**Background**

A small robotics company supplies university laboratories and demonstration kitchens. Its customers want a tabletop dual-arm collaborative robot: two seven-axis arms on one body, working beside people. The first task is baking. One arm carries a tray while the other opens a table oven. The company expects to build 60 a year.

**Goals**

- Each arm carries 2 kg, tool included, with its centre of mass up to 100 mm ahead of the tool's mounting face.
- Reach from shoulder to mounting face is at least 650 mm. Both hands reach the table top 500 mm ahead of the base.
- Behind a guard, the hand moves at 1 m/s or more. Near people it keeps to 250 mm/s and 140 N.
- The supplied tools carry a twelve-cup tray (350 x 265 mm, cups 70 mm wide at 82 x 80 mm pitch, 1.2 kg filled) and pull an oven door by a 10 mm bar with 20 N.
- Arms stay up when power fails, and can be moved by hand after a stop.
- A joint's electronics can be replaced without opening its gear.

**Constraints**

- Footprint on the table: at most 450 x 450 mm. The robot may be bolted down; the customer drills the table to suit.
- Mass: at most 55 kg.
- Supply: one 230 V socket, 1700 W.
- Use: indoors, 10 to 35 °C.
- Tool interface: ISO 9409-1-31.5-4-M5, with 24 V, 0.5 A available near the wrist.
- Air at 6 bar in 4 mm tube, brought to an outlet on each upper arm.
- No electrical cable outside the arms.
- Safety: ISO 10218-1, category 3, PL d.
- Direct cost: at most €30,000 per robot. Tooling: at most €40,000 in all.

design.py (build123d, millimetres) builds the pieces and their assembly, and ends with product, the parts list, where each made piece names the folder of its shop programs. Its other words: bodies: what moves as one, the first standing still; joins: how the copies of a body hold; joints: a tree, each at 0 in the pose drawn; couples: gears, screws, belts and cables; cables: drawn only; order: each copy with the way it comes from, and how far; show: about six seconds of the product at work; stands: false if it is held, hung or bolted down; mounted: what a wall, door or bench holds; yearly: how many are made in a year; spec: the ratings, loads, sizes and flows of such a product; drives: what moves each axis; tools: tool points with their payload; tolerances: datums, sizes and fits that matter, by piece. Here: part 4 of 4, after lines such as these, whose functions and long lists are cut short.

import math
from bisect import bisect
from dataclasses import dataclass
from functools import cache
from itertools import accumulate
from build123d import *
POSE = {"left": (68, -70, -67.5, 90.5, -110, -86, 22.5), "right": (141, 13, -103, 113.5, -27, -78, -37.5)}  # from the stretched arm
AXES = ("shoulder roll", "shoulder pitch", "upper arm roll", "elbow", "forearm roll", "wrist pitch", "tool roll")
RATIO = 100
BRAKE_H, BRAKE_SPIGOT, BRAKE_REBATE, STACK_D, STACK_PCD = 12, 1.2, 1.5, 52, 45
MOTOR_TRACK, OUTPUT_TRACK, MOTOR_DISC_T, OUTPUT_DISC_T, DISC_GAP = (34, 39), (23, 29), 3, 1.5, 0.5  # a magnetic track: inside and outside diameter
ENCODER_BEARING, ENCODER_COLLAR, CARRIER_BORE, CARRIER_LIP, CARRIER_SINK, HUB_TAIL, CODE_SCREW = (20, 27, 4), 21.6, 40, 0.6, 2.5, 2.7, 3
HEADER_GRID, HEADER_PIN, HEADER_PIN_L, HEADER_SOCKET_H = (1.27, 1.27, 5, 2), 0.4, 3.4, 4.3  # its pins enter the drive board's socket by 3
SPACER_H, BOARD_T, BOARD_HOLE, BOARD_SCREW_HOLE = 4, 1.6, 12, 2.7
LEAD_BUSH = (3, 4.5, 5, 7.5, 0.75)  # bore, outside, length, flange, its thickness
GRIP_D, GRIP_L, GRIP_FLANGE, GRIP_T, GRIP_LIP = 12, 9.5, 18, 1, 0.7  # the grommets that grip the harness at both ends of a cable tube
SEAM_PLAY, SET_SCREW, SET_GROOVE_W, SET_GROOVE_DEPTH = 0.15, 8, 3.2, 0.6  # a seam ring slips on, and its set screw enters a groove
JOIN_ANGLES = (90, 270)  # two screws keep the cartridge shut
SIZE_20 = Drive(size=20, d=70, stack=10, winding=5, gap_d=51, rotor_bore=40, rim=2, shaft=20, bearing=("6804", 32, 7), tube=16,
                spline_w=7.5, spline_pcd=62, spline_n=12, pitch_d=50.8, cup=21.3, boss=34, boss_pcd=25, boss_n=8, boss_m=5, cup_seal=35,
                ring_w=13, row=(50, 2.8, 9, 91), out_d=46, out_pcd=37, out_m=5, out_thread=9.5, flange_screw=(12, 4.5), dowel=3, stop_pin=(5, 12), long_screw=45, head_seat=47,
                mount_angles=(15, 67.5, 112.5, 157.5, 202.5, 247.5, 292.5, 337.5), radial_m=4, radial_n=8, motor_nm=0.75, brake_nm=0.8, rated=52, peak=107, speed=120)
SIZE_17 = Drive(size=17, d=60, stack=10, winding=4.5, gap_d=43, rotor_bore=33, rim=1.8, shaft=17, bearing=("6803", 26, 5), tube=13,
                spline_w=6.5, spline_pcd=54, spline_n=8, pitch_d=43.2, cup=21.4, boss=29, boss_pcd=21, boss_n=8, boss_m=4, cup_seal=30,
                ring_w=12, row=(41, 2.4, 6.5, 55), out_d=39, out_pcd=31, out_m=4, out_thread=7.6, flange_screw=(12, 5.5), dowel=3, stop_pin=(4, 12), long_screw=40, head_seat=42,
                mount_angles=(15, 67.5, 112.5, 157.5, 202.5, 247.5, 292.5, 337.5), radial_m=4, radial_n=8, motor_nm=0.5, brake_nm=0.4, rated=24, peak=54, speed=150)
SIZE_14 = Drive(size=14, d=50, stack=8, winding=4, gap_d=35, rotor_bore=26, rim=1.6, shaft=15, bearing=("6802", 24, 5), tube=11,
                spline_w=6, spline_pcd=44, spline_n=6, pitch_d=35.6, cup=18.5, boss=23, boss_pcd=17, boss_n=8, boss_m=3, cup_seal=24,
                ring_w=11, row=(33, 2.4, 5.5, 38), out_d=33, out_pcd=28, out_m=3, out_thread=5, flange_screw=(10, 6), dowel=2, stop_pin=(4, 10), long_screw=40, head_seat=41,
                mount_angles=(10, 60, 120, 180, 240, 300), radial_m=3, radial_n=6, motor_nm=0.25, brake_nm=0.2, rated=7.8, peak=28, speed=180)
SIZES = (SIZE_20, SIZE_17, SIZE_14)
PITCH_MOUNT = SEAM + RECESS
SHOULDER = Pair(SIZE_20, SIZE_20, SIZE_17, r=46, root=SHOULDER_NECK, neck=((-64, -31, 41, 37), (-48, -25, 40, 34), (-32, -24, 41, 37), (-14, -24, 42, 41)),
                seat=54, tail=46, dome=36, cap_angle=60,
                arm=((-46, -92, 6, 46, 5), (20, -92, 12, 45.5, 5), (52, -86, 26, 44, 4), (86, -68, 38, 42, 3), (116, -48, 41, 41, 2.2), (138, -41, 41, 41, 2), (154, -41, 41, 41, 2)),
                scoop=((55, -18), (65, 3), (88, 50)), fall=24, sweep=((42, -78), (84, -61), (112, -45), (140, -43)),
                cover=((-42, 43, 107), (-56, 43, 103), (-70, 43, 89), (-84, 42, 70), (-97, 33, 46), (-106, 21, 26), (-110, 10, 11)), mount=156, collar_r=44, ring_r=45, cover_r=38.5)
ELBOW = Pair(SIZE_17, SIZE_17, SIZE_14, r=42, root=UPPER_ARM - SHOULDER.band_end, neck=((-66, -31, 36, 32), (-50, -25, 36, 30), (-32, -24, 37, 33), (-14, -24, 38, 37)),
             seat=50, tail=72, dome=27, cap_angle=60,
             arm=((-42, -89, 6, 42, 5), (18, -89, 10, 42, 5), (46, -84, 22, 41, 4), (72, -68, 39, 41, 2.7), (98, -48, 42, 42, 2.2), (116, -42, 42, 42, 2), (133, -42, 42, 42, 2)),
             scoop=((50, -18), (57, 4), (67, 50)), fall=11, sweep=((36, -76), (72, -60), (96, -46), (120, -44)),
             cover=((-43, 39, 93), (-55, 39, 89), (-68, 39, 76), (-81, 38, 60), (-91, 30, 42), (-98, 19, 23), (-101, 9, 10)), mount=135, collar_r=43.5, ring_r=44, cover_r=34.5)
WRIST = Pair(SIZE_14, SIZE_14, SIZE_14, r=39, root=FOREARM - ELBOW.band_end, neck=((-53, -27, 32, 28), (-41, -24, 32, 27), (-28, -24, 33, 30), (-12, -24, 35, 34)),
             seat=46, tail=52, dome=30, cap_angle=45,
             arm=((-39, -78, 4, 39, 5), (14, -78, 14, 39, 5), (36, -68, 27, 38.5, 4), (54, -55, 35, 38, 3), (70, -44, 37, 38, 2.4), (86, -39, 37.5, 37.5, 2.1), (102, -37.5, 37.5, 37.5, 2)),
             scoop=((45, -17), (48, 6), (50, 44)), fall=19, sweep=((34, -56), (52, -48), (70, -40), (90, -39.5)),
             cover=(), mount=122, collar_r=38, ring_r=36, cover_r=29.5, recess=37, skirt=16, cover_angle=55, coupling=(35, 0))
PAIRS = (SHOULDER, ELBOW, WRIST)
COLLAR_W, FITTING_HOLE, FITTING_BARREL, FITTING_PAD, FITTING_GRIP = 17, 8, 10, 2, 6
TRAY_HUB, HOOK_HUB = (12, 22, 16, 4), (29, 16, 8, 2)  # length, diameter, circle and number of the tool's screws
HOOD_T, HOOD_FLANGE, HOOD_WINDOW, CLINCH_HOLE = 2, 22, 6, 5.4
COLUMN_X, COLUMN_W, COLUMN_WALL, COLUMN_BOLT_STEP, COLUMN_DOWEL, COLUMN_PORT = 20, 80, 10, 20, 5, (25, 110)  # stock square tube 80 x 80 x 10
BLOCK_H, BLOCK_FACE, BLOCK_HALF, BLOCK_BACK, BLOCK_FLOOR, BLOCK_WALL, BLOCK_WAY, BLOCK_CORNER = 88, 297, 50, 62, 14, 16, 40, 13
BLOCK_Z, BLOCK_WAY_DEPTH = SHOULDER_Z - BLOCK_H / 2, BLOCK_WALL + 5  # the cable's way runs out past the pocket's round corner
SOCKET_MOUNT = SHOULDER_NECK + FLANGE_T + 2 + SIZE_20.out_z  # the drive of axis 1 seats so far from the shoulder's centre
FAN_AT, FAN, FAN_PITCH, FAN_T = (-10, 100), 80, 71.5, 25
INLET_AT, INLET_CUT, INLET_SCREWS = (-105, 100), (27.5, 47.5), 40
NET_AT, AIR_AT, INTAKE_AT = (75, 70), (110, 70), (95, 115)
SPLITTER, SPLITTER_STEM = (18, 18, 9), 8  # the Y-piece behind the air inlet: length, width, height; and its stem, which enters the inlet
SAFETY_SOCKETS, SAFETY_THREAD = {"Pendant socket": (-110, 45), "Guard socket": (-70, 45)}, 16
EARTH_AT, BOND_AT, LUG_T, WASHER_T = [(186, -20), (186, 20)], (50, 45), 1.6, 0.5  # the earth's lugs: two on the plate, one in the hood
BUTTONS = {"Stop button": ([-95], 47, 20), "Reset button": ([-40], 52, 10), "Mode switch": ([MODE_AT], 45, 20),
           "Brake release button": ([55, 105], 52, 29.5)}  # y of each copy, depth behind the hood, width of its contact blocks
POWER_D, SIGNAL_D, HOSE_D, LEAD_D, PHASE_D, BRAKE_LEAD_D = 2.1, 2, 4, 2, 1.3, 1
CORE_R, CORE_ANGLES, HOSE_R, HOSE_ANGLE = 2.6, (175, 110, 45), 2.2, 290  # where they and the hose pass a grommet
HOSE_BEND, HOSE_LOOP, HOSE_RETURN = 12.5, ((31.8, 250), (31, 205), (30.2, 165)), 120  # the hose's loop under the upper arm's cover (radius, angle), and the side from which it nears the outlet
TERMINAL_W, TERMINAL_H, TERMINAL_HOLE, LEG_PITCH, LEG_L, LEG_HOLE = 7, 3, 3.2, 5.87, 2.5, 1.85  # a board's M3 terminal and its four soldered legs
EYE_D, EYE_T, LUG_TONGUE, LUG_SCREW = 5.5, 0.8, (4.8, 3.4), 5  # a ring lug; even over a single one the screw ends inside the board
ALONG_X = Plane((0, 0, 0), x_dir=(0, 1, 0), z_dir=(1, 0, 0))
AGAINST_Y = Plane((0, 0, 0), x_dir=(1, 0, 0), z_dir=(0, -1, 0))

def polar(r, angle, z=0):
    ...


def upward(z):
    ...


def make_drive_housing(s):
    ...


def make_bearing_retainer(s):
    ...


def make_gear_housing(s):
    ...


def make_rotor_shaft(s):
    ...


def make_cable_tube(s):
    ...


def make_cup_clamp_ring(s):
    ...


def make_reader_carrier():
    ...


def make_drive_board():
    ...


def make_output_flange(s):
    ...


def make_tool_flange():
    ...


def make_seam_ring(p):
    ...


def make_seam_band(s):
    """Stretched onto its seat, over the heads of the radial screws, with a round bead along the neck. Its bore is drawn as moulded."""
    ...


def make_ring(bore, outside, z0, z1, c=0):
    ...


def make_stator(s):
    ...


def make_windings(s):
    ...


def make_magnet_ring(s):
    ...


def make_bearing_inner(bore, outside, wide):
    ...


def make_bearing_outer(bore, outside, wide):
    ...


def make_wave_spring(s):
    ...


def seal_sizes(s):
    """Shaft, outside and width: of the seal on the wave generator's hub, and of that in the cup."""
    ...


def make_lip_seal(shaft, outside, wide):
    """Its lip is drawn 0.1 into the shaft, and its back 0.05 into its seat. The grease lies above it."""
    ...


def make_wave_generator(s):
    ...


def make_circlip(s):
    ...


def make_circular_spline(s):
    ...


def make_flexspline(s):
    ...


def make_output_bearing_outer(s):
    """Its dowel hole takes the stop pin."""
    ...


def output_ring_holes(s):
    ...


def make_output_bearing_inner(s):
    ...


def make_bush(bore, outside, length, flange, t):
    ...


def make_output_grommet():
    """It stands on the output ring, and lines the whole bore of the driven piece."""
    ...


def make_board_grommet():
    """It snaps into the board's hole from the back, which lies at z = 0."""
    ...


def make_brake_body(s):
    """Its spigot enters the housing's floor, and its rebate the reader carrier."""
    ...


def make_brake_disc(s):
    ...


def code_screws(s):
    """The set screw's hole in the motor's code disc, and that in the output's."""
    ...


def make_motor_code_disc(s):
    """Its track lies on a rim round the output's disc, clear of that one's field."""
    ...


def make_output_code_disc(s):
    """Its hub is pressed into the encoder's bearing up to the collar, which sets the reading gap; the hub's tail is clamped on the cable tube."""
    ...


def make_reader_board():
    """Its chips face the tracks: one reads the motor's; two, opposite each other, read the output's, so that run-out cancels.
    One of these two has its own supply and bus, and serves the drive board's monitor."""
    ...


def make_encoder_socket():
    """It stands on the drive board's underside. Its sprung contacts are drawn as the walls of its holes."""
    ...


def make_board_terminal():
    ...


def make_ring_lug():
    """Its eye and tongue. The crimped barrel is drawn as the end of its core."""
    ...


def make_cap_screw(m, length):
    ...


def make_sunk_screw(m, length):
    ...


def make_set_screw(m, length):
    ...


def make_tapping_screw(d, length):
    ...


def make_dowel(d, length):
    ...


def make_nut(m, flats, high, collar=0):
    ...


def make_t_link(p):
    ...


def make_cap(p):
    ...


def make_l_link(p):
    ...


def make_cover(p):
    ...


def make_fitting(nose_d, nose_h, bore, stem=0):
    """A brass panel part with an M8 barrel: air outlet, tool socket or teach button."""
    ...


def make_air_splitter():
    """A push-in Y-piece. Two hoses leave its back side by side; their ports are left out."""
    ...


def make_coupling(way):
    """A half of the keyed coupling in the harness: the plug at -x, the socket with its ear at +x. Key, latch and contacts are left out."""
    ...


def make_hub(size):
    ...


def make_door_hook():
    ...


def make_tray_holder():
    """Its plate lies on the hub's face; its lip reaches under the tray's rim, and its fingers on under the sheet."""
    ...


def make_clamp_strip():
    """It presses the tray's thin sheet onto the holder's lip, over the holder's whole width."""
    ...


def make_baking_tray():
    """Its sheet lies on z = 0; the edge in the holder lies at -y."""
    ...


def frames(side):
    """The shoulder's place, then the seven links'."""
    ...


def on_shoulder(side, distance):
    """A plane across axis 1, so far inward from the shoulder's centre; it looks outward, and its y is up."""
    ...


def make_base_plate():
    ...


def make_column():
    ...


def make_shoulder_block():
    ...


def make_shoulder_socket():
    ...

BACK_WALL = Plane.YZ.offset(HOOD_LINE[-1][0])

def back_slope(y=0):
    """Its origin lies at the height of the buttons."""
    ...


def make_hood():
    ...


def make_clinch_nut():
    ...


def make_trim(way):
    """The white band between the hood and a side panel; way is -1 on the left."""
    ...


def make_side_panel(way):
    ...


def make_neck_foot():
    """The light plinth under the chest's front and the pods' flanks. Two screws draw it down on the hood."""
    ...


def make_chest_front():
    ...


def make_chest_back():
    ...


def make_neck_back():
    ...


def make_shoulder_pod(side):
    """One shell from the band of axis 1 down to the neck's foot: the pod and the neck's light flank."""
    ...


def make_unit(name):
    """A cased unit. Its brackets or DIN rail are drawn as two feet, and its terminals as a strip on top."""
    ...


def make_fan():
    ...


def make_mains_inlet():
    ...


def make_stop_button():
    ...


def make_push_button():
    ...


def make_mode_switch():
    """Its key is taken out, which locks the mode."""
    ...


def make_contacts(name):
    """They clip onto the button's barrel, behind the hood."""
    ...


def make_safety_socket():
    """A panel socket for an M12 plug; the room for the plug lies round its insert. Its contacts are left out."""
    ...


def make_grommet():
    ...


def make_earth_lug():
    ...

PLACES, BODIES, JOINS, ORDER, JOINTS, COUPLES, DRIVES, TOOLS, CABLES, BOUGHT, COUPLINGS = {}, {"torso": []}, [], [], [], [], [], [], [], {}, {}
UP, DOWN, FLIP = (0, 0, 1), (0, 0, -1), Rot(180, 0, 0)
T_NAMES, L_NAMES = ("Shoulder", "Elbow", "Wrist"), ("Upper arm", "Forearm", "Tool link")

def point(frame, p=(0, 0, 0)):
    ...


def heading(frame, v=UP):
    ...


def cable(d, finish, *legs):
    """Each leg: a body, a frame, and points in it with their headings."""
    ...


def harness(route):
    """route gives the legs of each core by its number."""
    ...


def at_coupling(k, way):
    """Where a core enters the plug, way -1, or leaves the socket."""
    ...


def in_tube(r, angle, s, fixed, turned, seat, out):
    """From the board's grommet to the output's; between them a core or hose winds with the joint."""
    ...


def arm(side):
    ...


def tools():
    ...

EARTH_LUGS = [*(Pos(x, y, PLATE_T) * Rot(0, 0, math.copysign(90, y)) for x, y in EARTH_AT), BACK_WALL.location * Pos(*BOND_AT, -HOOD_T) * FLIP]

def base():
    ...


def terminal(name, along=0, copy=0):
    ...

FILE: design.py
def hoop(d, finish, a, b, leave=UP, arrive=DOWN, rise=26, by=(0, 0)):
    """A lead inside the base, in a bow from one terminal to another."""
    a, b = Vector(a), Vector(b)
    top = Vector((a.X + b.X) / 2 + by[0], (a.Y + b.Y) / 2 + by[1], max(a.Z, b.Z) + rise)
    cable(d, finish, ("torso", Location(), (tuple(a), leave), (tuple(top), (b.X - a.X, b.Y - a.Y, 0)), (tuple(b), arrive)))

def base_wiring():
    wall = lambda spot, deep, up=0: tuple(point(BACK_WALL.location, (spot[0], spot[1] + up, -deep)))
    inward, mains, low, fuses, relay = (-1, 0, 0), "Power supply 48 V", "Power supply 24 V", "Fuse terminals", "Safety relay"
    first, second, bond = (tuple(point(lug, (14, 0, 2.1))) for lug in EARTH_LUGS)
    cable(5, "grey pvc", ("torso", Location(), (wall(INLET_AT, 24, 14), inward), ((166, -112, 150), UP), ((160, -134, 188), (-0.2, -1, 0)), (terminal(mains, 2), DOWN)))
    cable(3.4, "#7fae2a pvc", ("torso", Location(), (wall(INLET_AT, 24, -14), inward), ((177, -88, 78), (0, 1, -0.6)), ((183, -52, 42), DOWN), (first, (0, 1, 0))))
    cable(3.4, "#7fae2a pvc", ("torso", Location(), (second, (0, 1, 0)), ((198, 60, 24), (0.5, 1, 0.1)), ((203, 84, 34), UP), (bond, (0, -1, 0))))
    hoop(5, "grey pvc", terminal(mains, -8), terminal(low, -8), rise=30, by=(-50, -45))
    hoop(3, "black pvc", terminal(mains, -16), terminal(low, 2), rise=24, by=(-62, -58))  # both supplies have one minus
    hoop(5, "red pvc", terminal(mains, 14), terminal("Contactor", 12), rise=22)
    hoop(5, "red pvc", terminal("Contactor", 4), terminal("Contactor", -12, 1), rise=20)
    hoop(3, "red pvc", terminal(mains, 8), terminal(fuses, -8))
    hoop(3, "blue pvc", terminal(low, 8), terminal("Controller", 30), by=(-25, 15))
    for k, colour in enumerate(("blue", "yellow", "violet")):  # the relay's 24 V, the controller's watchdog and the CAN lines
        hoop(3, f"{colour} pvc", terminal("Controller", 5 * k - 40), terminal(relay, 3 * k - 18), rise=16 + 4 * k, by=(-14, 0))
    hoop(3, "violet pvc", terminal("Controller", 40), terminal(fuses, 8), rise=120, by=(15, -30))
    for k, colour in enumerate(("orange", "yellow")):  # the brake rail, and both arms' safety loops
        hoop(3, f"{colour} pvc", terminal(fuses, 5 - 10 * k), terminal(relay, 15 + 3 * k), rise=16, by=(4, -8))
    hoop(4, "green pvc", wall(NET_AT, 10), terminal("Controller", 10), inward, rise=26, by=(0, -16))
    for k, colour in enumerate(("red", "black")):
        hoop(4, "red pvc", terminal("Contactor", 12 - 8 * k, 1), terminal("Arm breaker", 4, k), rise=64 + 6 * k, by=(8, -20))
        hoop(4, "red pvc", terminal("Arm breaker", -4, k), terminal("Braking shunt", 5, k), rise=26 + 70 * k, by=(10 * k, -8 - 45 * k))
        hoop(4, "black pvc", terminal("Braking shunt", -5, k), terminal(mains, -4), rise=18 + 22 * k, by=(-16 + 20 * k, 0))
        hoop(3, "yellow pvc", terminal("Arm breaker", 9, k), terminal(relay, 12 - 3 * k), rise=14)  # its auxiliary contact
        hoop(3, "yellow pvc", terminal(relay, -6 - 3 * k), terminal("Contactor", -4, k), rise=22 - 6 * k)
        hoop(2, f"{colour} pvc", wall((FAN_AT[0] + 3 * k, FAN_AT[1]), HOOD_T + 12, FAN / 2), terminal("Controller", 3 * k - 10), rise=22)
    for k, spot in enumerate(SAFETY_SOCKETS.values()):
        y = -80 + 14 * k
        cable(4, "yellow pvc", ("torso", Location(), (wall(spot, 15), inward), ((186, (spot[0] + y) / 2, 60), (0, 1 - k, 1)), ((183, y, 112), UP), ((125, y, 152), inward), (terminal(relay, 6 - 4 * k), DOWN)))
    for name, (places, deep, wide) in BUTTONS.items():
        ends = [terminal(relay, -2), terminal(fuses, 0), terminal(fuses, -4)] if name == "Brake release button" else [terminal(relay, -2), terminal(relay, 2)]
        for at in (back_slope(y).location for y in places):
            for k, to in enumerate(ends):
                start = point(at, (((k + 0.5) / len(ends) - 0.5) * wide, -14, -deep))
                hoop(3, "yellow pvc", tuple(start), to, heading(at, DOWN), rise=-24, by=(6 if to[0] < COLUMN_X + COLUMN_W / 2 else -8, 4 * k))


def arm_wiring(side):
    """From the base up the column: the harness to its coupling on the shoulder block, the hose on through axes 1 and 2.
    Under the upper arm's cover the hose lies in a loop of 145 mm, so it is pushed into the outlet, or let go, with the cover held 100 mm off."""
    copy, way = list(POSE).index(side), (-1 if side == "left" else 1)
    s, p, link, seat, face = SIZE_20, SHOULDER, frames(side), on_shoulder(side, SOCKET_MOUNT).location, on_shoulder(side, BLOCK_FACE).location
    port = lambda dx, dz: [((COLUMN_X + dx, way * 50, COLUMN_PORT[1] + dz), (0, -way, 0)), ((COLUMN_X + dx, way * 28, COLUMN_PORT[1] + dz), (0, -way, 0)),
                           ((COLUMN_X + dx, way * (8 - dz), COLUMN_PORT[1] + 40), UP), ((COLUMN_X + dx, way * (8 - dz), BLOCK_Z + BLOCK_FLOOR), UP)]
    starts = (terminal("Arm breaker", 0, copy), terminal("Power supply 48 V", -14 + 3 * copy), terminal("Fuse terminals", 2 * way))
    over = lambda k: [((30 + 3 * k, -84, 128), (-0.5, 1, -0.2))] if way < 0 else [((68 + 3 * k, -48, 178), (0.1, 1, 0)), ((68 + 3 * k, 50, 168), (-0.1, 1, -0.3)), ((36 + 3 * k, 82, 128), (-1, -0.3, -0.7))]
    u_turn = lambda wide: [((10, -14 - wide, 6), (-1, 0.2, 0.4)), ((-13, -10 - wide, 8), (-1, 0, 0)), ((-13 - wide, -10, 8), (0, 1, 0))]
    turn = lambda k: u_turn(7 + 2.2 * k) if way < 0 else [((-24 - 3 * k, -13, 8), (0.1, 1, 0))]
    harness(lambda k: [("torso", Location(), (starts[k], UP), *over(k), *port(4, 3 * (k - 1))), ("torso", COUPLINGS[side], *turn(k), at_coupling(k, -1))])
    inlet = tuple(point(BACK_WALL.location, (AIR_AT[0] + way * SPLITTER[2] / 2, AIR_AT[1], -FITTING_BARREL - SPLITTER[0])))
    feed = [((150, 103 + 4 * way, 120), (-1, -0.3, 0.6)), ((90, 20 if way < 0 else 105, 175), (-0.5, -1, 0) if way < 0 else (-1, 0, 0)), ((45, way * 95, 135), (-1, 0, -0.5))]
    roll_out, (pitch_seat, pitch_out) = link[1] * ALONG_X.offset(-SOCKET_MOUNT).location, (f * AGAINST_Y.offset(-PITCH_MOUNT).location for f in link[1:3])
    first, second, top = f"{side} link 1", f"{side} link 2", s.board_back - 9
    outlet = FITTING_PAD - p.cover[-1][0] + PITCH_MOUNT - FITTING_BARREL
    loop = [(polar(HOSE_R + HOSE_BEND, HOSE_ANGLE, s.out_z + GRIP_L + HOSE_BEND), polar(1, HOSE_ANGLE)), *((polar(r, a, outlet - HOSE_BEND), polar(1, a - 90)) for r, a in HOSE_LOOP),
            (polar(HOSE_BEND, HOSE_RETURN, outlet - HOSE_BEND), polar(1, HOSE_RETURN + 180)), ((0, 0, outlet), UP)]
    cable(HOSE_D, "light blue plastic", ("torso", Location(), (inlet, (-1, 0, 0)), *feed, *port(-4, 0)), ("torso", face, ((0, -3, -BLOCK_WALL), UP), ((0, -3, 10), UP)),
          *in_tube(HOSE_R, HOSE_ANGLE, s, "torso", first, seat, roll_out), (first, link[1], ((-p.r - 2, 14, -10), (1, 0.8, 0))),
          (first, pitch_seat, (polar(32, 200, top), DOWN), (polar(16, 204, top - 16), polar(1, 15)), (polar(HOSE_R, HOSE_ANGLE, top), UP)),
          *in_tube(HOSE_R, HOSE_ANGLE, s, first, second, pitch_seat, pitch_out), (second, pitch_out, *loop))


base()
for hand in POSE:
    arm(hand)
    arm_wiring(hand)
tools()
base_wiring()


def copies(name, piece):
    return [place * piece for place in PLACES[name]]


# ---------------------------------------------------------------- What each piece is

def made(name, material, finish, holes=(), folder=None):
    threads = [t for h in holes for t in h.threads()]
    return {name: {"folder": folder or name.lower().replace(" ", "_"), "material": material, "finish": finish, **({"threads": threads} if threads else {})}}


def bought(name, sold_as, material, finish, grams, **more):
    return {name: {"bought": sold_as, "material": material, "finish": finish, "grams": round(grams, 1), **more}}


def thread(male, d, pitch, z0, z1):
    return [{"male": male, "d": d, "pitch": pitch, "from": [0, 0, z0], "to": [0, 0, z1]}]


def cartridge_pieces(s):
    """What the maker makes and buys for one size of joint."""
    n, k = s.size, SIZES.index(s)
    motor = f"frameless torque motor {s.d} x {s.stack}, bore {s.rotor_bore}, {s.motor_nm} N m, 48 V"
    gear = f"strain wave reducer, {'high-torque ' * (s is SIZE_20)}cup component set {n}, {RATIO} to 1, {s.rated} N m, hollow"
    rollers = f"crossed roller bearing {s.tube} x {s.d} x {s.ring_w + 4}, row {s.row[0]}, {s.row[2]} kN static, tilting moment {s.row[3]} N m running, bolt and dowel holes in both rings, sealed"
    (on_rotor, on_tube), (on_hub, in_cup) = code_screws(s), seal_sizes(s)
    brake = f"spring-applied brake {s.brake_nm} N m, 48 V 5 W, bore {s.shaft}, {STACK_D} x {BRAKE_H}"
    return {**made(f"Drive housing {n}", ALLOY, "aluminium"), **made(f"Bearing retainer {n}", ALLOY, "aluminium"), **made(f"Gear housing {n}", ALLOY, "aluminium"),
            **made(f"Rotor shaft {n}", "alloy steel 42CrMo4", "steel"), **made(f"Cable tube {n}", "stainless steel 304", "stainless steel"), **made(f"Output flange {n}", ALLOY, "aluminium"),
            **made(f"Cup clamp ring {n}", "steel C45", "steel"), **made(f"Seam band {n}", "rubber EPDM", "black rubber"),
            **bought(f"Stator {n}", motor, "laminated silicon steel", "steel", (88, 68, 40)[k]), **bought(f"Windings {n}", motor, "copper, potted", "copper", (95, 68, 43)[k]),
            **bought(f"Magnet rotor {n}", motor, "steel ring with neodymium magnets", "nickel", (72, 55, 32)[k]),
            **bought(f"Circular spline {n}", gear, "cast iron", "grey steel", (100, 62, 42)[k]), **bought(f"Flexspline {n}", gear, "alloy steel", "bright steel", (42, 30, 18)[k]),
            **bought(f"Wave generator {n}", gear, "bearing steel", "bright steel", (70, 45, 27)[k]),
            **bought(f"Output bearing outer ring {n}", rollers, "alloy steel, raceway hardened", "blackened steel", (175, 131, 81)[k]),
            **bought(f"Output bearing inner ring {n}", rollers, "alloy steel, raceway hardened", "ground steel", (205, 122, 83)[k], threads=[t for h in output_ring_holes(s) for t in h.threads()]),
            **bought("Stop pin {}x{}".format(*s.stop_pin), "hardened dowel pin ISO 8734, {} m6 x {}".format(*s.stop_pin), "bearing steel 100Cr6, hardened", "ground steel", (1.8, 1.2, 1)[k]),
            f"Rotor bearing inner ring {n}": {"bought": f"BEARING {s.bearing[0]}"}, f"Rotor bearing outer ring {n}": {"bought": f"BEARING {s.bearing[0]}"},
            **bought(f"Wave spring {n}", f"wave spring washer {s.bearing[1] - 0.4} x {s.bearing[1] - 4.4} x 0.3, 30 N, free {(3.2, 2.3, 2.1)[k]}", "spring steel", "bright steel", 0.4, flexible=True),
            **bought(f"Lip seal {n}", "shaft seal {} x {} x {}".format(*on_hub), "rubber NBR", "black rubber", 1.5),
            **bought(f"Cup seal {n}", "shaft seal {} x {} x {}".format(*in_cup), "rubber NBR", "black rubber", (4.5, 3.5, 2)[k]),
            **bought(f"Circlip {n}", f"shaft circlip DIN 471 {s.shaft}", "spring steel", "blackened spring steel", 0.9, flexible=True),
            **bought(f"Brake body {n}", brake, "steel", "zinc steel", (105, 100, 90)[k]), **bought(f"Brake disc {n}", brake, "steel with linings", "brown", 10),
            **bought(f"Motor code disc {n}", f"magnetic encoder ring {MOTOR_TRACK[1]}, bore {s.nose}, absolute 17 bit", "magnet on an aluminium hub", "dark grey", 11, threads=on_rotor.threads()),
            **bought(f"Output code disc {n}", f"magnetic encoder ring {OUTPUT_TRACK[1]}, bore {s.tube}, absolute 19 bit", "magnet on an aluminium hub", "dark grey", (6, 8, 9)[k], threads=on_tube.threads())}


# The castings are A356-T6, and their patterns and core boxes have a fillet in every inside corner; the temper and the smaller fillets are left out
ALLOY, SILVER, BLACK, CHARCOAL, WHITE = "aluminium 6061-T6", "#c8ccd1 paint", "#1d1d20 paint", "#2b2b2d paint", "#eef0f4 paint"
THIN_BEARING = "thin section ball bearing 6704 2RS, {} x {} x {}".format(*ENCODER_BEARING)
HARNESS_COUPLING = "keyed cable coupling, latching, 2 poles 20 A and 6 poles 1 A, 60 V, socket with mounting ear"
PIECES = {**made("Base plate", ALLOY, "aluminium"), **made("Column", "aluminium 6063-T6", "aluminium"), **made("Shoulder block", ALLOY, "aluminium"), **made("Shoulder socket", ALLOY, "aluminium"),
          **made("Left shoulder pod", "PA12", SILVER), **made("Right shoulder pod", "PA12", SILVER), **made("Neck foot", "PA12", SILVER), **made("Hood", "aluminium 5052-H32", CHARCOAL),
          **made("Left trim", "PA12", WHITE), **made("Right trim", "PA12", WHITE),
          **made("Reader carrier", ALLOY, "aluminium"), **made("Drive board", "FR4", "green"), **made("Tool flange", ALLOY, "aluminium"), **made("Tray hub", ALLOY, "aluminium"),
          **made("Hook hub", ALLOY, "aluminium"), **made("Tray holder", "stainless steel 304", "stainless steel"), **made("Door hook", "stainless steel 304", "stainless steel"),
          **made("Clamp strip", "stainless steel 304", "stainless steel"),
          **bought("Baking tray", "muffin tray, 12 cups, 350 x 265", "coated steel", "#55565c paint", 450, prop=True),
          **bought("Encoder reader board", "dual track magnetic encoder reader, three heads on two separate SPI buses, 3.3 V", "glass epoxy", "green", 3),
          **bought("Encoder socket", f"pin header, female 2x5, 1.27 mm pitch, {HEADER_SOCKET_H} mm high, surface mount", "PA6", "black plastic", 0.2),
          **bought("Board terminal", f"soldered screw terminal M3, {TERMINAL_W} x {TERMINAL_W}, four legs, 50 A", "brass, tinned", "tin", 1.2, threads=thread(False, 3, 0.5, TERMINAL_H, 0)),
          **bought("Ring lug", "bare ring terminal 1.5 mm2, M3", "copper, tinned", "tin", 0.2),
          **bought("Encoder bearing inner ring", THIN_BEARING, "bearing steel", "bright steel", 2.5), **bought("Encoder bearing outer ring", THIN_BEARING, "bearing steel", "bright steel", 3),
          **bought("Board spacer", f"aluminium round spacer M2.5 x {SPACER_H}, plain, outside 5", "aluminium", "aluminium", 0.15),
          **bought("Lead bush", "flanged plain bush {} x {} x {}, flange {}, plastic".format(*LEAD_BUSH), "PA6", "dark grey plastic", 0.1),
          **bought("Output grommet", "slit strain relief grommet for a 12 mm hole, flanged, holes 3 x 2 and 1 x 4", "rubber NBR", "black rubber", 1.3),
          **bought("Board grommet", "slit strain relief grommet for a 12 mm hole, 1.6 mm panel, holes 3 x 2 and 1 x 4", "rubber NBR", "black rubber", 0.4, flexible=True),
          **bought("Harness plug", HARNESS_COUPLING, "PA6", "yellow plastic", 2), **bought("Harness socket", HARNESS_COUPLING, "PA6", "yellow plastic", 2.5),
          **bought("Pendant socket", "M12 panel socket with M16 barrel, A-coded, 12 poles, 30 V 1.5 A", "brass", "nickel", 21, threads=thread(True, SAFETY_THREAD, 1.5, 0, -15)),
          **bought("Guard socket", "M12 panel socket with M16 barrel, A-coded, 8 poles, 30 V 2 A", "brass", "nickel", 21, threads=thread(True, SAFETY_THREAD, 1.5, 0, -15)),
          **bought("Socket nut", "panel nut M16 x 1.5", "brass", "nickel", 2.8, threads=thread(False, SAFETY_THREAD, 1.5, 0, 3)),
          **bought("Grommet", "push-in rubber grommet for a 25 mm hole, bore 19, 10 mm panel", "rubber", "black rubber", 4.5, flexible=True),
          **bought("Air outlet", "bulkhead air coupling M8, 4 mm tube, self-closing", "brass", "brass", 8, threads=thread(True, 8, 1, 0, -10)),
          **bought("Air inlet", "bulkhead push-in fitting M8, 4 mm tube", "brass", "brass", 8, threads=thread(True, 8, 1, 0, -10)),
          **bought("Air splitter", "push-in Y-connector, 4 mm stem, two 4 mm tubes", "PBT", "black plastic", 3),
          **bought("Tool socket", "circular connector M8, 8 pins, panel, 30 V, 1.5 A", "brass", "brass", 7, threads=thread(True, 8, 1, 0, -10)),
          **bought("Network socket", "circular connector M8 D, 4 pins, panel, Ethernet", "brass", "nickel", 7, threads=thread(True, 8, 1, 0, -10)),
          **bought("Teach button", "panel push button 8 mm, momentary, 24 V", "brass", "brass", 6, threads=thread(True, 8, 1, 0, -10)),
          **bought("Panel nut", "panel nut M8 x 1", "brass", "nickel", 1, threads=thread(False, 8, 1, 0, 2)),
          **bought("Power supply 48 V", "enclosed power supply 230 V to 48 V 1500 W, 32 A, on edge brackets", "aluminium", "aluminium", 2000),
          **bought("Power supply 24 V", "enclosed power supply 230 V to 24 V 50 W, 2.2 A, on edge brackets", "aluminium", "aluminium", 230),
          **bought("Controller", "robot controller, 24 V 25 W, ARM and FPGA, two CAN lines", "aluminium", "black paint", 1200),
          **bought("Safety relay", "configurable safety relay 24 V, PL e, 20 safe inputs, four safety contacts 6 A, two safe CAN ports, monitored reset", "PA6", "yellow plastic", 330),
          **bought("Contactor", "safety contactor 48 V DC 40 A, two poles in series, coil 24 V, with mirror contact", "PA6", "grey plastic", 420),
          **bought("Arm breaker", "circuit breaker 60 V DC, one pole, C 16 A, with auxiliary contact", "PA6", "grey plastic", 150),
          **bought("Fuse terminals", "terminal strip with four fuses T 1 A, 60 V DC, and through terminals", "PA6", "grey plastic", 70),
          **bought("Braking shunt", "shunt regulator 53 V, 70 W, with resistor 3.9 ohm", "aluminium", "aluminium", 230),
          **bought("Fan", "axial fan 80 x 80 x 25, 24 V 2.4 W, 64 m3/h", "PBT", "black plastic", 74),
          **bought("Mains inlet", "IEC appliance inlet C14 with two-pole switch and fuse T 10 A, 250 V 10 A, screwed", "PA6", "black plastic", 30),
          **bought("Button nut", "fixing ring M22 x 1.5", "PA6", "grey plastic", 4, threads=thread(False, 22, 1.5, 0, 6)),
          **bought("Earth lug", "bare ring terminal 2.5 mm2, M4", "copper, tinned", "tin", 1.5), "Wave washer M4": {"bought": "DIN137 M4"},
          **bought("Lock nut M3", "all-metal lock nut M3, DIN 980", "stainless steel", "stainless steel", 0.5, threads=thread(False, 3, 0.5, 0, 3.7)),
          "Lock nut M4": {"bought": "ISO10511 M4"}, "Clinch nut M4": {"bought": "CLINCH M4"}, "Set screw M3x8": {"bought": "ISO4026 M3x8", "finish": "blackened steel"},
          "Set screw M2x3, thread lock": {"bought": "ISO4026 M2x3", "finish": "blackened steel"}, **BOUGHT}
for button, sold_as, colour in zip(BUTTONS, ("latching emergency stop, mushroom head 40, barrel M22, two opening contacts, 24 V 3 A", "push button, barrel M22, momentary, one closing contact, 24 V 3 A",
                                             "key switch, barrel M22, two maintained positions, key comes out in both, one closing and one opening contact, 24 V 3 A",
                                             "push button, barrel M22, momentary, two closing contacts and one opening contact, 60 V 3 A"), ("red", "blue", "grey", "black")):
    PIECES |= {**bought(button, sold_as, "PA6", f"{colour} plastic", 22, threads=thread(True, 22, 1.5, 0, -13)), **bought(f"{button} contacts", sold_as, "PA6", "grey plastic", 24)}
for black_shell in ("Left side panel", "Right side panel", "Neck back", "Chest front", "Chest back"):
    PIECES |= made(black_shell, "PA12", CHARCOAL)
for size in SIZES:
    PIECES |= cartridge_pieces(size)
for t_name, l_name in zip(T_NAMES, L_NAMES):
    PIECES |= {**made(f"{t_name} link", "aluminium A356", SILVER), **made(l_name, "aluminium A356", SILVER), **made(f"{t_name} cap", "PA12", BLACK), **made(f"{l_name} cover", "PA12", BLACK),
               **made(f"{l_name} seam ring", "acetal (POM)", "black plastic")}


def seat_tolerances(s, at):
    """A cartridge's seat: its face and its bore locate, and its ring of threads is cut in the same set-up."""
    spot = lambda d, angle, z: point(at.location, polar(d / 2, angle, z))
    face, bore = spot(s.mount_pcd, JOIN_ANGLES[0], 0), spot(s.housing_d, JOIN_ANGLES[0], -3)
    threads = [{"at": spot(s.mount_pcd, a, -3), "d": 3, "position": 0.1} for a in s.mount_angles]
    return {"general": "ISO 2768-mK", "datums": [face, bore], "features": [{"at": bore, "size": "H7"}, *threads]}


TOLERANCES = {"Shoulder socket": seat_tolerances(SIZE_20, upward(0))}
for pair, t_name, l_name in zip(PAIRS, T_NAMES, L_NAMES):
    TOLERANCES |= {f"{t_name} link": seat_tolerances(pair.pitch, AGAINST_Y.offset(-PITCH_MOUNT)), l_name: seat_tolerances(pair.after, ALONG_X.offset(pair.mount))}


def move(seconds, *arms):
    return {"move": {f"{side} {axis}": a for side, angles in zip(POSE, arms) for axis, a in zip(AXES, angles)}, "seconds": seconds}


if __name__ == "__main__":
    assembly = Compound(children=[
        *copies("Base plate", make_base_plate()),  # Base plate
        *copies("Column", make_column()),  # Column
        *copies("Grommet", make_grommet()),  # Grommet
        *copies("Power supply 48 V", make_unit("Power supply 48 V")),  # Power supply 48 V
        *copies("Controller", make_unit("Controller")),  # Controller
        *copies("Power supply 24 V", make_unit("Power supply 24 V")),  # Power supply 24 V
        *copies("Arm breaker", make_unit("Arm breaker")),  # Arm breaker
        *copies("Fuse terminals", make_unit("Fuse terminals")),  # Fuse terminals
        *copies("Safety relay", make_unit("Safety relay")),  # Safety relay
        *copies("Contactor", make_unit("Contactor")),  # Contactor
        *copies("Braking shunt", make_unit("Braking shunt")),  # Braking shunt
        *copies("Earth lug", make_earth_lug()),  # Earth lug
        *copies("Wave washer M4", make_ring(4.3, 9, 0, WASHER_T)),  # Wave washer M4
        *copies("Clinch nut M4", make_clinch_nut()),  # Clinch nut M4
        *copies("Hood", make_hood()),  # Hood
        *copies("Fan", make_fan()),  # Fan
        *copies("Lock nut M4", make_nut(4, 7, 3.2, 1.8)),  # Lock nut M4
        *copies("Mains inlet", make_mains_inlet()),  # Mains inlet
        *copies("Lock nut M3", make_nut(3, 5.5, 2.4, 1.3)),  # Lock nut M3
        *copies("Stop button", make_stop_button()),  # Stop button
        *copies("Button nut", make_nut(22, 26, 6)),  # Button nut
        *copies("Stop button contacts", make_contacts("Stop button")),  # Stop button contacts
        *copies("Reset button", make_push_button()),  # Reset button
        *copies("Reset button contacts", make_contacts("Reset button")),  # Reset button contacts
        *copies("Mode switch", make_mode_switch()),  # Mode switch
        *copies("Mode switch contacts", make_contacts("Mode switch")),  # Mode switch contacts
        *copies("Brake release button", make_push_button()),  # Brake release button
        *copies("Brake release button contacts", make_contacts("Brake release button")),  # Brake release button contacts
        *copies("Network socket", make_fitting(10, 8, 6.5)),  # Network socket
        *copies("Panel nut", make_nut(8, 11, 2)),  # Panel nut
        *copies("Air inlet", make_fitting(9, 12, 4, SPLITTER_STEM)),  # Air inlet
        *copies("Air splitter", make_air_splitter()),  # Air splitter
        *copies("Pendant socket", make_safety_socket()),  # Pendant socket
        *copies("Guard socket", make_safety_socket()),  # Guard socket
        *copies("Socket nut", make_nut(SAFETY_THREAD, 19, 3)),  # Socket nut
        *copies("Neck foot", make_neck_foot()),  # Neck foot
        *copies("Left trim", make_trim(-1)),  # Left trim
        *copies("Left side panel", make_side_panel(-1)),  # Left side panel
        *copies("Right trim", make_trim(1)),  # Right trim
        *copies("Right side panel", make_side_panel(1)),  # Right side panel
        *copies("Neck back", make_neck_back()),  # Neck back
        *copies("Shoulder block", make_shoulder_block()),  # Shoulder block
        *copies("Shoulder socket", make_shoulder_socket()),  # Shoulder socket
        *copies("Drive housing 20", make_drive_housing(SIZE_20)),  # Drive housing 20
        *copies("Stator 20", make_stator(SIZE_20)),  # Stator 20
        *copies("Windings 20", make_windings(SIZE_20)),  # Windings 20
        *copies("Bearing retainer 20", make_bearing_retainer(SIZE_20)),  # Bearing retainer 20
        *copies("Lip seal 20", make_lip_seal(*seal_sizes(SIZE_20)[0])),  # Lip seal 20
        *copies("Circular spline 20", make_circular_spline(SIZE_20)),  # Circular spline 20
        *copies("Gear housing 20", make_gear_housing(SIZE_20)),  # Gear housing 20
        *copies("Output bearing outer ring 20", make_output_bearing_outer(SIZE_20)),  # Output bearing outer ring 20
        *copies("Brake body 20", make_brake_body(SIZE_20)),  # Brake body 20
        *copies("Rotor shaft 20", make_rotor_shaft(SIZE_20)),  # Rotor shaft 20
        *copies("Magnet rotor 20", make_magnet_ring(SIZE_20)),  # Magnet rotor 20
        *copies("Wave generator 20", make_wave_generator(SIZE_20)),  # Wave generator 20
        *copies("Circlip 20", make_circlip(SIZE_20)),  # Circlip 20
        *copies("Brake disc 20", make_brake_disc(SIZE_20)),  # Brake disc 20
        *copies("Motor code disc 20", make_motor_code_disc(SIZE_20)),  # Motor code disc 20
        *copies("Output bearing inner ring 20", make_output_bearing_inner(SIZE_20)),  # Output bearing inner ring 20
        *copies("Flexspline 20", make_flexspline(SIZE_20)),  # Flexspline 20
        *copies("Cable tube 20", make_cable_tube(SIZE_20)),  # Cable tube 20
        *copies("Cup clamp ring 20", make_cup_clamp_ring(SIZE_20)),  # Cup clamp ring 20
        *copies("Cup seal 20", make_lip_seal(*seal_sizes(SIZE_20)[1])),  # Cup seal 20
        *copies("Output code disc 20", make_output_code_disc(SIZE_20)),  # Output code disc 20
        *copies("Rotor bearing inner ring 20", make_bearing_inner(*SIZE_20.bearing_sizes)),  # Rotor bearing inner ring 20
        *copies("Rotor bearing outer ring 20", make_bearing_outer(*SIZE_20.bearing_sizes)),  # Rotor bearing outer ring 20
        *copies("Wave spring 20", make_wave_spring(SIZE_20)),  # Wave spring 20
        *copies("Lead bush", make_bush(*LEAD_BUSH)),  # Lead bush
        *copies("Reader carrier", make_reader_carrier()),  # Reader carrier
        *copies("Encoder reader board", make_reader_board()),  # Encoder reader board
        *copies("Encoder bearing inner ring", make_bearing_inner(*ENCODER_BEARING)),  # Encoder bearing inner ring
        *copies("Encoder bearing outer ring", make_bearing_outer(*ENCODER_BEARING)),  # Encoder bearing outer ring
        *copies("Set screw M2x3, thread lock", make_set_screw(2, CODE_SCREW)),  # Set screw M2x3, thread lock
        *copies("Board spacer", make_ring(2.7, 5, 0, SPACER_H)),  # Board spacer
        *copies("Drive board", make_drive_board()),  # Drive board
        *copies("Encoder socket", make_encoder_socket()),  # Encoder socket
        *copies("Board terminal", make_board_terminal()),  # Board terminal
        *copies("Ring lug", make_ring_lug()),  # Ring lug
        *copies("Board grommet", make_board_grommet()),  # Board grommet
        *copies("Output flange 20", make_output_flange(SIZE_20)),  # Output flange 20
        *copies("Output grommet", make_output_grommet()),  # Output grommet
        *copies("Harness socket", make_coupling(1)),  # Harness socket
        *copies("Harness plug", make_coupling(-1)),  # Harness plug
        *copies("Chest front", make_chest_front()),  # Chest front
        *copies("Chest back", make_chest_back()),  # Chest back
        *copies("Left shoulder pod", make_shoulder_pod("left")),  # Left shoulder pod
        *copies("Right shoulder pod", make_shoulder_pod("right")),  # Right shoulder pod
        *copies("Shoulder link", make_t_link(SHOULDER)),  # Shoulder link
        *copies("Seam band 20", make_seam_band(SIZE_20)),  # Seam band 20
        *copies("Upper arm", make_l_link(SHOULDER)),  # Upper arm
        *copies("Drive housing 17", make_drive_housing(SIZE_17)),  # Drive housing 17
        *copies("Stator 17", make_stator(SIZE_17)),  # Stator 17
        *copies("Windings 17", make_windings(SIZE_17)),  # Windings 17
        *copies("Bearing retainer 17", make_bearing_retainer(SIZE_17)),  # Bearing retainer 17
        *copies("Lip seal 17", make_lip_seal(*seal_sizes(SIZE_17)[0])),  # Lip seal 17
        *copies("Circular spline 17", make_circular_spline(SIZE_17)),  # Circular spline 17
        *copies("Gear housing 17", make_gear_housing(SIZE_17)),  # Gear housing 17
        *copies("Output bearing outer ring 17", make_output_bearing_outer(SIZE_17)),  # Output bearing outer ring 17
        *copies("Brake body 17", make_brake_body(SIZE_17)),  # Brake body 17
        *copies("Rotor shaft 17", make_rotor_shaft(SIZE_17)),  # Rotor shaft 17
        *copies("Magnet rotor 17", make_magnet_ring(SIZE_17)),  # Magnet rotor 17
        *copies("Wave generator 17", make_wave_generator(SIZE_17)),  # Wave generator 17
        *copies("Circlip 17", make_circlip(SIZE_17)),  # Circlip 17
        *copies("Brake disc 17", make_brake_disc(SIZE_17)),  # Brake disc 17
        *copies("Motor code disc 17", make_motor_code_disc(SIZE_17)),  # Motor code disc 17
        *copies("Output bearing inner ring 17", make_output_bearing_inner(SIZE_17)),  # Output bearing inner ring 17
        *copies("Flexspline 17", make_flexspline(SIZE_17)),  # Flexspline 17
        *copies("Cable tube 17", make_cable_tube(SIZE_17)),  # Cable tube 17
        *copies("Cup clamp ring 17", make_cup_clamp_ring(SIZE_17)),  # Cup clamp ring 17
        *copies("Cup seal 17", make_lip_seal(*seal_sizes(SIZE_17)[1])),  # Cup seal 17
        *copies("Output code disc 17", make_output_code_disc(SIZE_17)),  # Output code disc 17
        *copies("Rotor bearing inner ring 17", make_bearing_inner(*SIZE_17.bearing_sizes)),  # Rotor bearing inner ring 17
        *copies("Rotor bearing outer ring 17", make_bearing_outer(*SIZE_17.bearing_sizes)),  # Rotor bearing outer ring 17
        *copies("Wave spring 17", make_wave_spring(SIZE_17)),  # Wave spring 17
        *copies("Upper arm seam ring", make_seam_ring(SHOULDER)),  # Upper arm seam ring
        *copies("Set screw M3x8", make_set_screw(3, SET_SCREW)),  # Set screw M3x8
        *copies("Output flange 17", make_output_flange(SIZE_17)),  # Output flange 17
        *copies("Shoulder cap", make_cap(SHOULDER)),  # Shoulder cap
        *copies("Upper arm cover", make_cover(SHOULDER)),  # Upper arm cover
        *copies("Air outlet", make_fitting(9, 12, 4)),  # Air outlet
        *copies("Elbow link", make_t_link(ELBOW)),  # Elbow link
        *copies("Seam band 17", make_seam_band(SIZE_17)),  # Seam band 17
        *copies("Forearm", make_l_link(ELBOW)),  # Forearm
        *copies("Drive housing 14", make_drive_housing(SIZE_14)),  # Drive housing 14
        *copies("Stator 14", make_stator(SIZE_14)),  # Stator 14
        *copies("Windings 14", make_windings(SIZE_14)),  # Windings 14
        *copies("Bearing retainer 14", make_bearing_retainer(SIZE_14)),  # Bearing retainer 14
        *copies("Lip seal 14", make_lip_seal(*seal_sizes(SIZE_14)[0])),  # Lip seal 14
        *copies("Circular spline 14", make_circular_spline(SIZE_14)),  # Circular spline 14
        *copies("Gear housing 14", make_gear_housing(SIZE_14)),  # Gear housing 14
        *copies("Output bearing outer ring 14", make_output_bearing_outer(SIZE_14)),  # Output bearing outer ring 14
        *copies("Brake body 14", make_brake_body(SIZE_14)),  # Brake body 14
        *copies("Rotor shaft 14", make_rotor_shaft(SIZE_14)),  # Rotor shaft 14
        *copies("Magnet rotor 14", make_magnet_ring(SIZE_14)),  # Magnet rotor 14
        *copies("Wave generator 14", make_wave_generator(SIZE_14)),  # Wave generator 14
        *copies("Circlip 14", make_circlip(SIZE_14)),  # Circlip 14
        *copies("Brake disc 14", make_brake_disc(SIZE_14)),  # Brake disc 14
        *copies("Motor code disc 14", make_motor_code_disc(SIZE_14)),  # Motor code disc 14
        *copies("Output bearing inner ring 14", make_output_bearing_inner(SIZE_14)),  # Output bearing inner ring 14
        *copies("Flexspline 14", make_flexspline(SIZE_14)),  # Flexspline 14
        *copies("Cable tube 14", make_cable_tube(SIZE_14)),  # Cable tube 14
        *copies("Cup clamp ring 14", make_cup_clamp_ring(SIZE_14)),  # Cup clamp ring 14
        *copies("Cup seal 14", make_lip_seal(*seal_sizes(SIZE_14)[1])),  # Cup seal 14
        *copies("Output code disc 14", make_output_code_disc(SIZE_14)),  # Output code disc 14
        *copies("Rotor bearing inner ring 14", make_bearing_inner(*SIZE_14.bearing_sizes)),  # Rotor bearing inner ring 14
        *copies("Rotor bearing outer ring 14", make_bearing_outer(*SIZE_14.bearing_sizes)),  # Rotor bearing outer ring 14
        *copies("Wave spring 14", make_wave_spring(SIZE_14)),  # Wave spring 14
        *copies("Stop pin 5x12", make_dowel(*SIZE_20.stop_pin)),  # Stop pin 5x12
        *copies("Stop pin 4x12", make_dowel(*SIZE_17.stop_pin)),  # Stop pin 4x12
        *copies("Stop pin 4x10", make_dowel(*SIZE_14.stop_pin)),  # Stop pin 4x10
        *copies("Forearm seam ring", make_seam_ring(ELBOW)),  # Forearm seam ring
        *copies("Output flange 14", make_output_flange(SIZE_14)),  # Output flange 14
        *copies("Elbow cap", make_cap(ELBOW)),  # Elbow cap
        *copies("Forearm cover", make_cover(ELBOW)),  # Forearm cover
        *copies("Wrist link", make_t_link(WRIST)),  # Wrist link
        *copies("Seam band 14", make_seam_band(SIZE_14)),  # Seam band 14

        *copies("Tool link", make_l_link(WRIST)),  # Tool link
        *copies("Tool link seam ring", make_seam_ring(WRIST)),  # Tool link seam ring
        *copies("Wrist cap", make_cap(WRIST)),  # Wrist cap
        *copies("Tool link cover", make_cover(WRIST)),  # Tool link cover
        *copies("Tool socket", make_fitting(10, 8, 6.5)),  # Tool socket
        *copies("Teach button", make_fitting(8, 6, 1)),  # Teach button
        *copies("Tool flange", make_tool_flange()),  # Tool flange
        *copies("Hook hub", make_hub(HOOK_HUB)),  # Hook hub
        *copies("Door hook", make_door_hook()),  # Door hook
        *copies("Tray hub", make_hub(TRAY_HUB)),  # Tray hub
        *copies("Tray holder", make_tray_holder()),  # Tray holder
        *copies("Baking tray", make_baking_tray()),  # Baking tray
        *copies("Clamp strip", make_clamp_strip()),  # Clamp strip
        *copies("Cap screw M6x25, thread lock", make_cap_screw(6, 25)),  # Cap screw M6x25, thread lock
        *copies("Cap screw M4x10, thread lock", make_cap_screw(4, 10)),  # Cap screw M4x10, thread lock
        *copies("Cap screw M4x10", make_cap_screw(4, 10)),  # Cap screw M4x10
        *copies("Cap screw M4x35", make_cap_screw(4, 35)),  # Cap screw M4x35
        *copies("Countersunk screw M3x10, thread lock", make_sunk_screw(3, 10)),  # Countersunk screw M3x10, thread lock
        *copies("Tapping screw 4.2x16", make_tapping_screw(4.2, 16)),  # Tapping screw 4.2x16
        *copies("Cap screw M4x8, thread lock", make_cap_screw(4, 8)),  # Cap screw M4x8, thread lock
        *copies("Dowel 4x12", make_dowel(4, 12)),  # Dowel 4x12
        *copies("Dowel 5x12", make_dowel(5, 12)),  # Dowel 5x12
        *copies("Dowel 3x10", make_dowel(3, 10)),  # Dowel 3x10
        *copies("Dowel 2x10", make_dowel(2, 10)),  # Dowel 2x10
        *copies("Cap screw M6x20, thread lock", make_cap_screw(6, 20)),  # Cap screw M6x20, thread lock
        *copies("Cap screw M5x10, thread lock", make_cap_screw(5, 10)),  # Cap screw M5x10, thread lock
        *copies("Cap screw M5x12, thread lock", make_cap_screw(5, 12)),  # Cap screw M5x12, thread lock
        *copies("Cap screw M5x16, thread lock", make_cap_screw(5, 16)),  # Cap screw M5x16, thread lock
        *copies("Cap screw M4x14, thread lock", make_cap_screw(4, 14)),  # Cap screw M4x14, thread lock
        *copies("Cap screw M2.5x16, thread lock", make_cap_screw(2.5, 16)),  # Cap screw M2.5x16, thread lock
        *copies("Cap screw M2.5x6, thread lock", make_cap_screw(2.5, 6)),  # Cap screw M2.5x6, thread lock
        *copies("Cap screw M3x45, thread lock", make_cap_screw(3, 45)),  # Cap screw M3x45, thread lock
        *copies("Cap screw M2.5x30, thread lock", make_cap_screw(2.5, 30)),  # Cap screw M2.5x30, thread lock
        *copies("Cap screw M3x16, thread lock", make_cap_screw(3, 16)),  # Cap screw M3x16, thread lock
        *copies("Cap screw M4x12, thread lock", make_cap_screw(4, 12)),  # Cap screw M4x12, thread lock
        *copies("Countersunk screw M4x12, thread lock", make_sunk_screw(4, 12)),  # Countersunk screw M4x12, thread lock
        *copies("Cap screw M3x40, thread lock", make_cap_screw(3, 40)),  # Cap screw M3x40, thread lock
        *copies("Cap screw M3x12, thread lock", make_cap_screw(3, 12)),  # Cap screw M3x12, thread lock
        *copies("Cap screw M3x10, thread lock", make_cap_screw(3, 10)),  # Cap screw M3x10, thread lock
        *copies("Cap screw M3x8, thread lock", make_cap_screw(3, 8)),  # Cap screw M3x8, thread lock
        *copies("Cap screw M3x5, thread lock", make_cap_screw(3, LUG_SCREW)),  # Cap screw M3x5, thread lock
        *copies("Cap screw M2.5x12, thread lock", make_cap_screw(2.5, 12)),  # Cap screw M2.5x12, thread lock
        *copies("Cap screw M3x12", make_cap_screw(3, 12)),  # Cap screw M3x12
    ])

product = {
    "name": "Tabletop dual-arm collaborative robot",
    "yearly": 60,
    "pieces": PIECES,
    "bodies": BODIES,
    "joins": JOINS,
    "joints": JOINTS,
    "couples": COUPLES,
    "drives": DRIVES,
    "tools": TOOLS,
    "tolerances": TOLERANCES,
    # Rails: 230 V from the inlet, through its T 10 A fuse and two-pole switch, to both supplies in three-core leads. Its earth has a lug of its own on the base plate;
    #   a second lug there is wired to a bare spot in the hood.
    #   Motor rail: 48 V 32 A from the large supply through both contactors, in series, to a C 16 A breaker for each arm. All seven axes at rated torque and speed take 13 A,
    #     and the breaker passes 40 A for the seconds of a peak. Each arm's braking shunt lies between its breaker's output (red) and the supply's minus (black),
    #     so it works with the contactors open too; at 53 V it takes 720 W for the moment of a stop.
    #   Logic rail: 48 V from ahead of the contactors, fused 1 A an arm; it stays on in a stop, and feeds boards, encoders and the tool (0.6 A).
    #   Brake rail: 48 V from ahead of the contactors through a contact of the safety relay and the release button's opening contact, fused 1 A an arm (0.75 A).
    #   24 V 2.2 A from the small supply to the controller, and from its terminals to the fan, the safety relay and the contactors' coils.
    # Stop: the safety relay has a two-channel input each for the stop button, the pendant's stop, the pendant's enabling switch, an outside stop, the guard (door switch or scanner)
    #   and the mode switch; the pendant and the outside devices are left out. Each arm's safety loop, each breaker's auxiliary contact and the controller's watchdog have one input.
    #   Any stop, an open loop, a tripped breaker or a silent controller stops the robot in both modes. The relay then drops each contactor and cuts each arm's brake rail by a contact
    #   of its own, so the brakes close whatever a board or a sinking arm does. Both mirror contacts lie in the reset button's loop, so a stuck contactor bars the restart.
    # Mode: chosen by the key switch; turning it stops the robot until it is reset. The relay sends the mode's limits to the boards as safe CAN messages.
    #   Automatic: the enabling switch does not count. With the guard shut the arms run at full speed; opening it stops them, and after a reset with the guard open, or with none,
    #     they run only within the collaborative limits (250 mm/s, 140 N, ISO/TS 15066).
    #   Manual: the guard does not count, and the arms move or are led by hand, at 250 mm/s at most, only while the enabling switch is held.
    # Limits: two processors on each board watch speed, torque and angle, each with its own supply and encoder head, and check one another. Either alone takes the torque away
    #   (one by the bridge's inputs, the monitor by the gate drivers' supply), closes the brake (two switches in series) and opens the arm's safety loop. Each reset tries these paths in turn.
    # Brakes: a board opens its brake only while its motor holds the joint, or on the release signal. If the motor rail fails (breaker, contactor, broken core) while it holds,
    #   it closes the brake and opens the safety loop.
    # Release: while an arm's release button is held, one closing contact feeds that arm's brake rail past the relay, and the other puts the logic rail on its release core.
    #   With both live and the contactors open, the boards short their windings and open their brakes, so the arm can be moved by hand and only sinks slowly; over 15 degrees a second a board closes its brake again.
    # Harness, from board to board through each cable tube: motor rail and return (red, black, 1.5 mm2), whose ring lugs lie two on each M3 terminal, so the arm's current
    #   passes no board; and the signal lead (violet, six cores of 0.08 mm2: logic rail, brake rail, safety loop, the CAN pair and release) in keyed plugs.
    #   The last board ends the bus and feeds the loop.
    #   Lugs and plugs pass the 9 mm tube ready made, and a grommet at each end grips the cores, which twist between them with 5 mm of slack. The boards' plugs are not drawn
    #   A pitch drive is connected under its open cap. A roll drive gets its leads on the bench, and its tail ends in the coupling under the cover or on the shoulder block.
    # Each drive board: three phases to its motor (brown, blue, grey), a switched output to its brake (red, black), and a socket for the pins of the encoder reader in front of it.
    #   The wrist pitch's board also serves the tool socket (24 V 0.6 A from a converter of its own, one input, one switched output) and the teach button (grey leads, plugged into their backs).
    # Air: 6 bar from the inlet at the back, through axes 1 and 2, to the outlet on each upper arm's cover; the Y-piece behind the inlet gives each arm its own hose
    "cables": CABLES,
    "order": ORDER,
    "show": [move(1.5, (34, 23, -6, -21, -4, 12, -5), (-8, 17, 17, -20, -4, 28, 14)),  # the tray is filled at the table; the hook takes the oven's door
             move(2.0, (-11, -17, 23, 11, 14, 31, 4), (4, -58, 39, -10, 9, 23, -58)),  # the tray is lifted level, the door pulled open
             move(1.5, (2, -2, 6, -19, 55, 34, -8), (4, -58, 39, -10, 9, 23, -58)),  # into the oven
             move(1.5, (-16, -4, 6, 6, 3, -2, 9), (-8, 17, 17, -20, -4, 28, 14)),  # out again, and the door is shut
             move(1.0, (0,) * 7, (0,) * 7)],
    "stands": False,  # it must be bolted down: loose, the stretched arms would tip it
    "mounted": ["Base plate-1"],
    "spec": {"grams": 48000, "volts": 230, "watts": 1700},
}
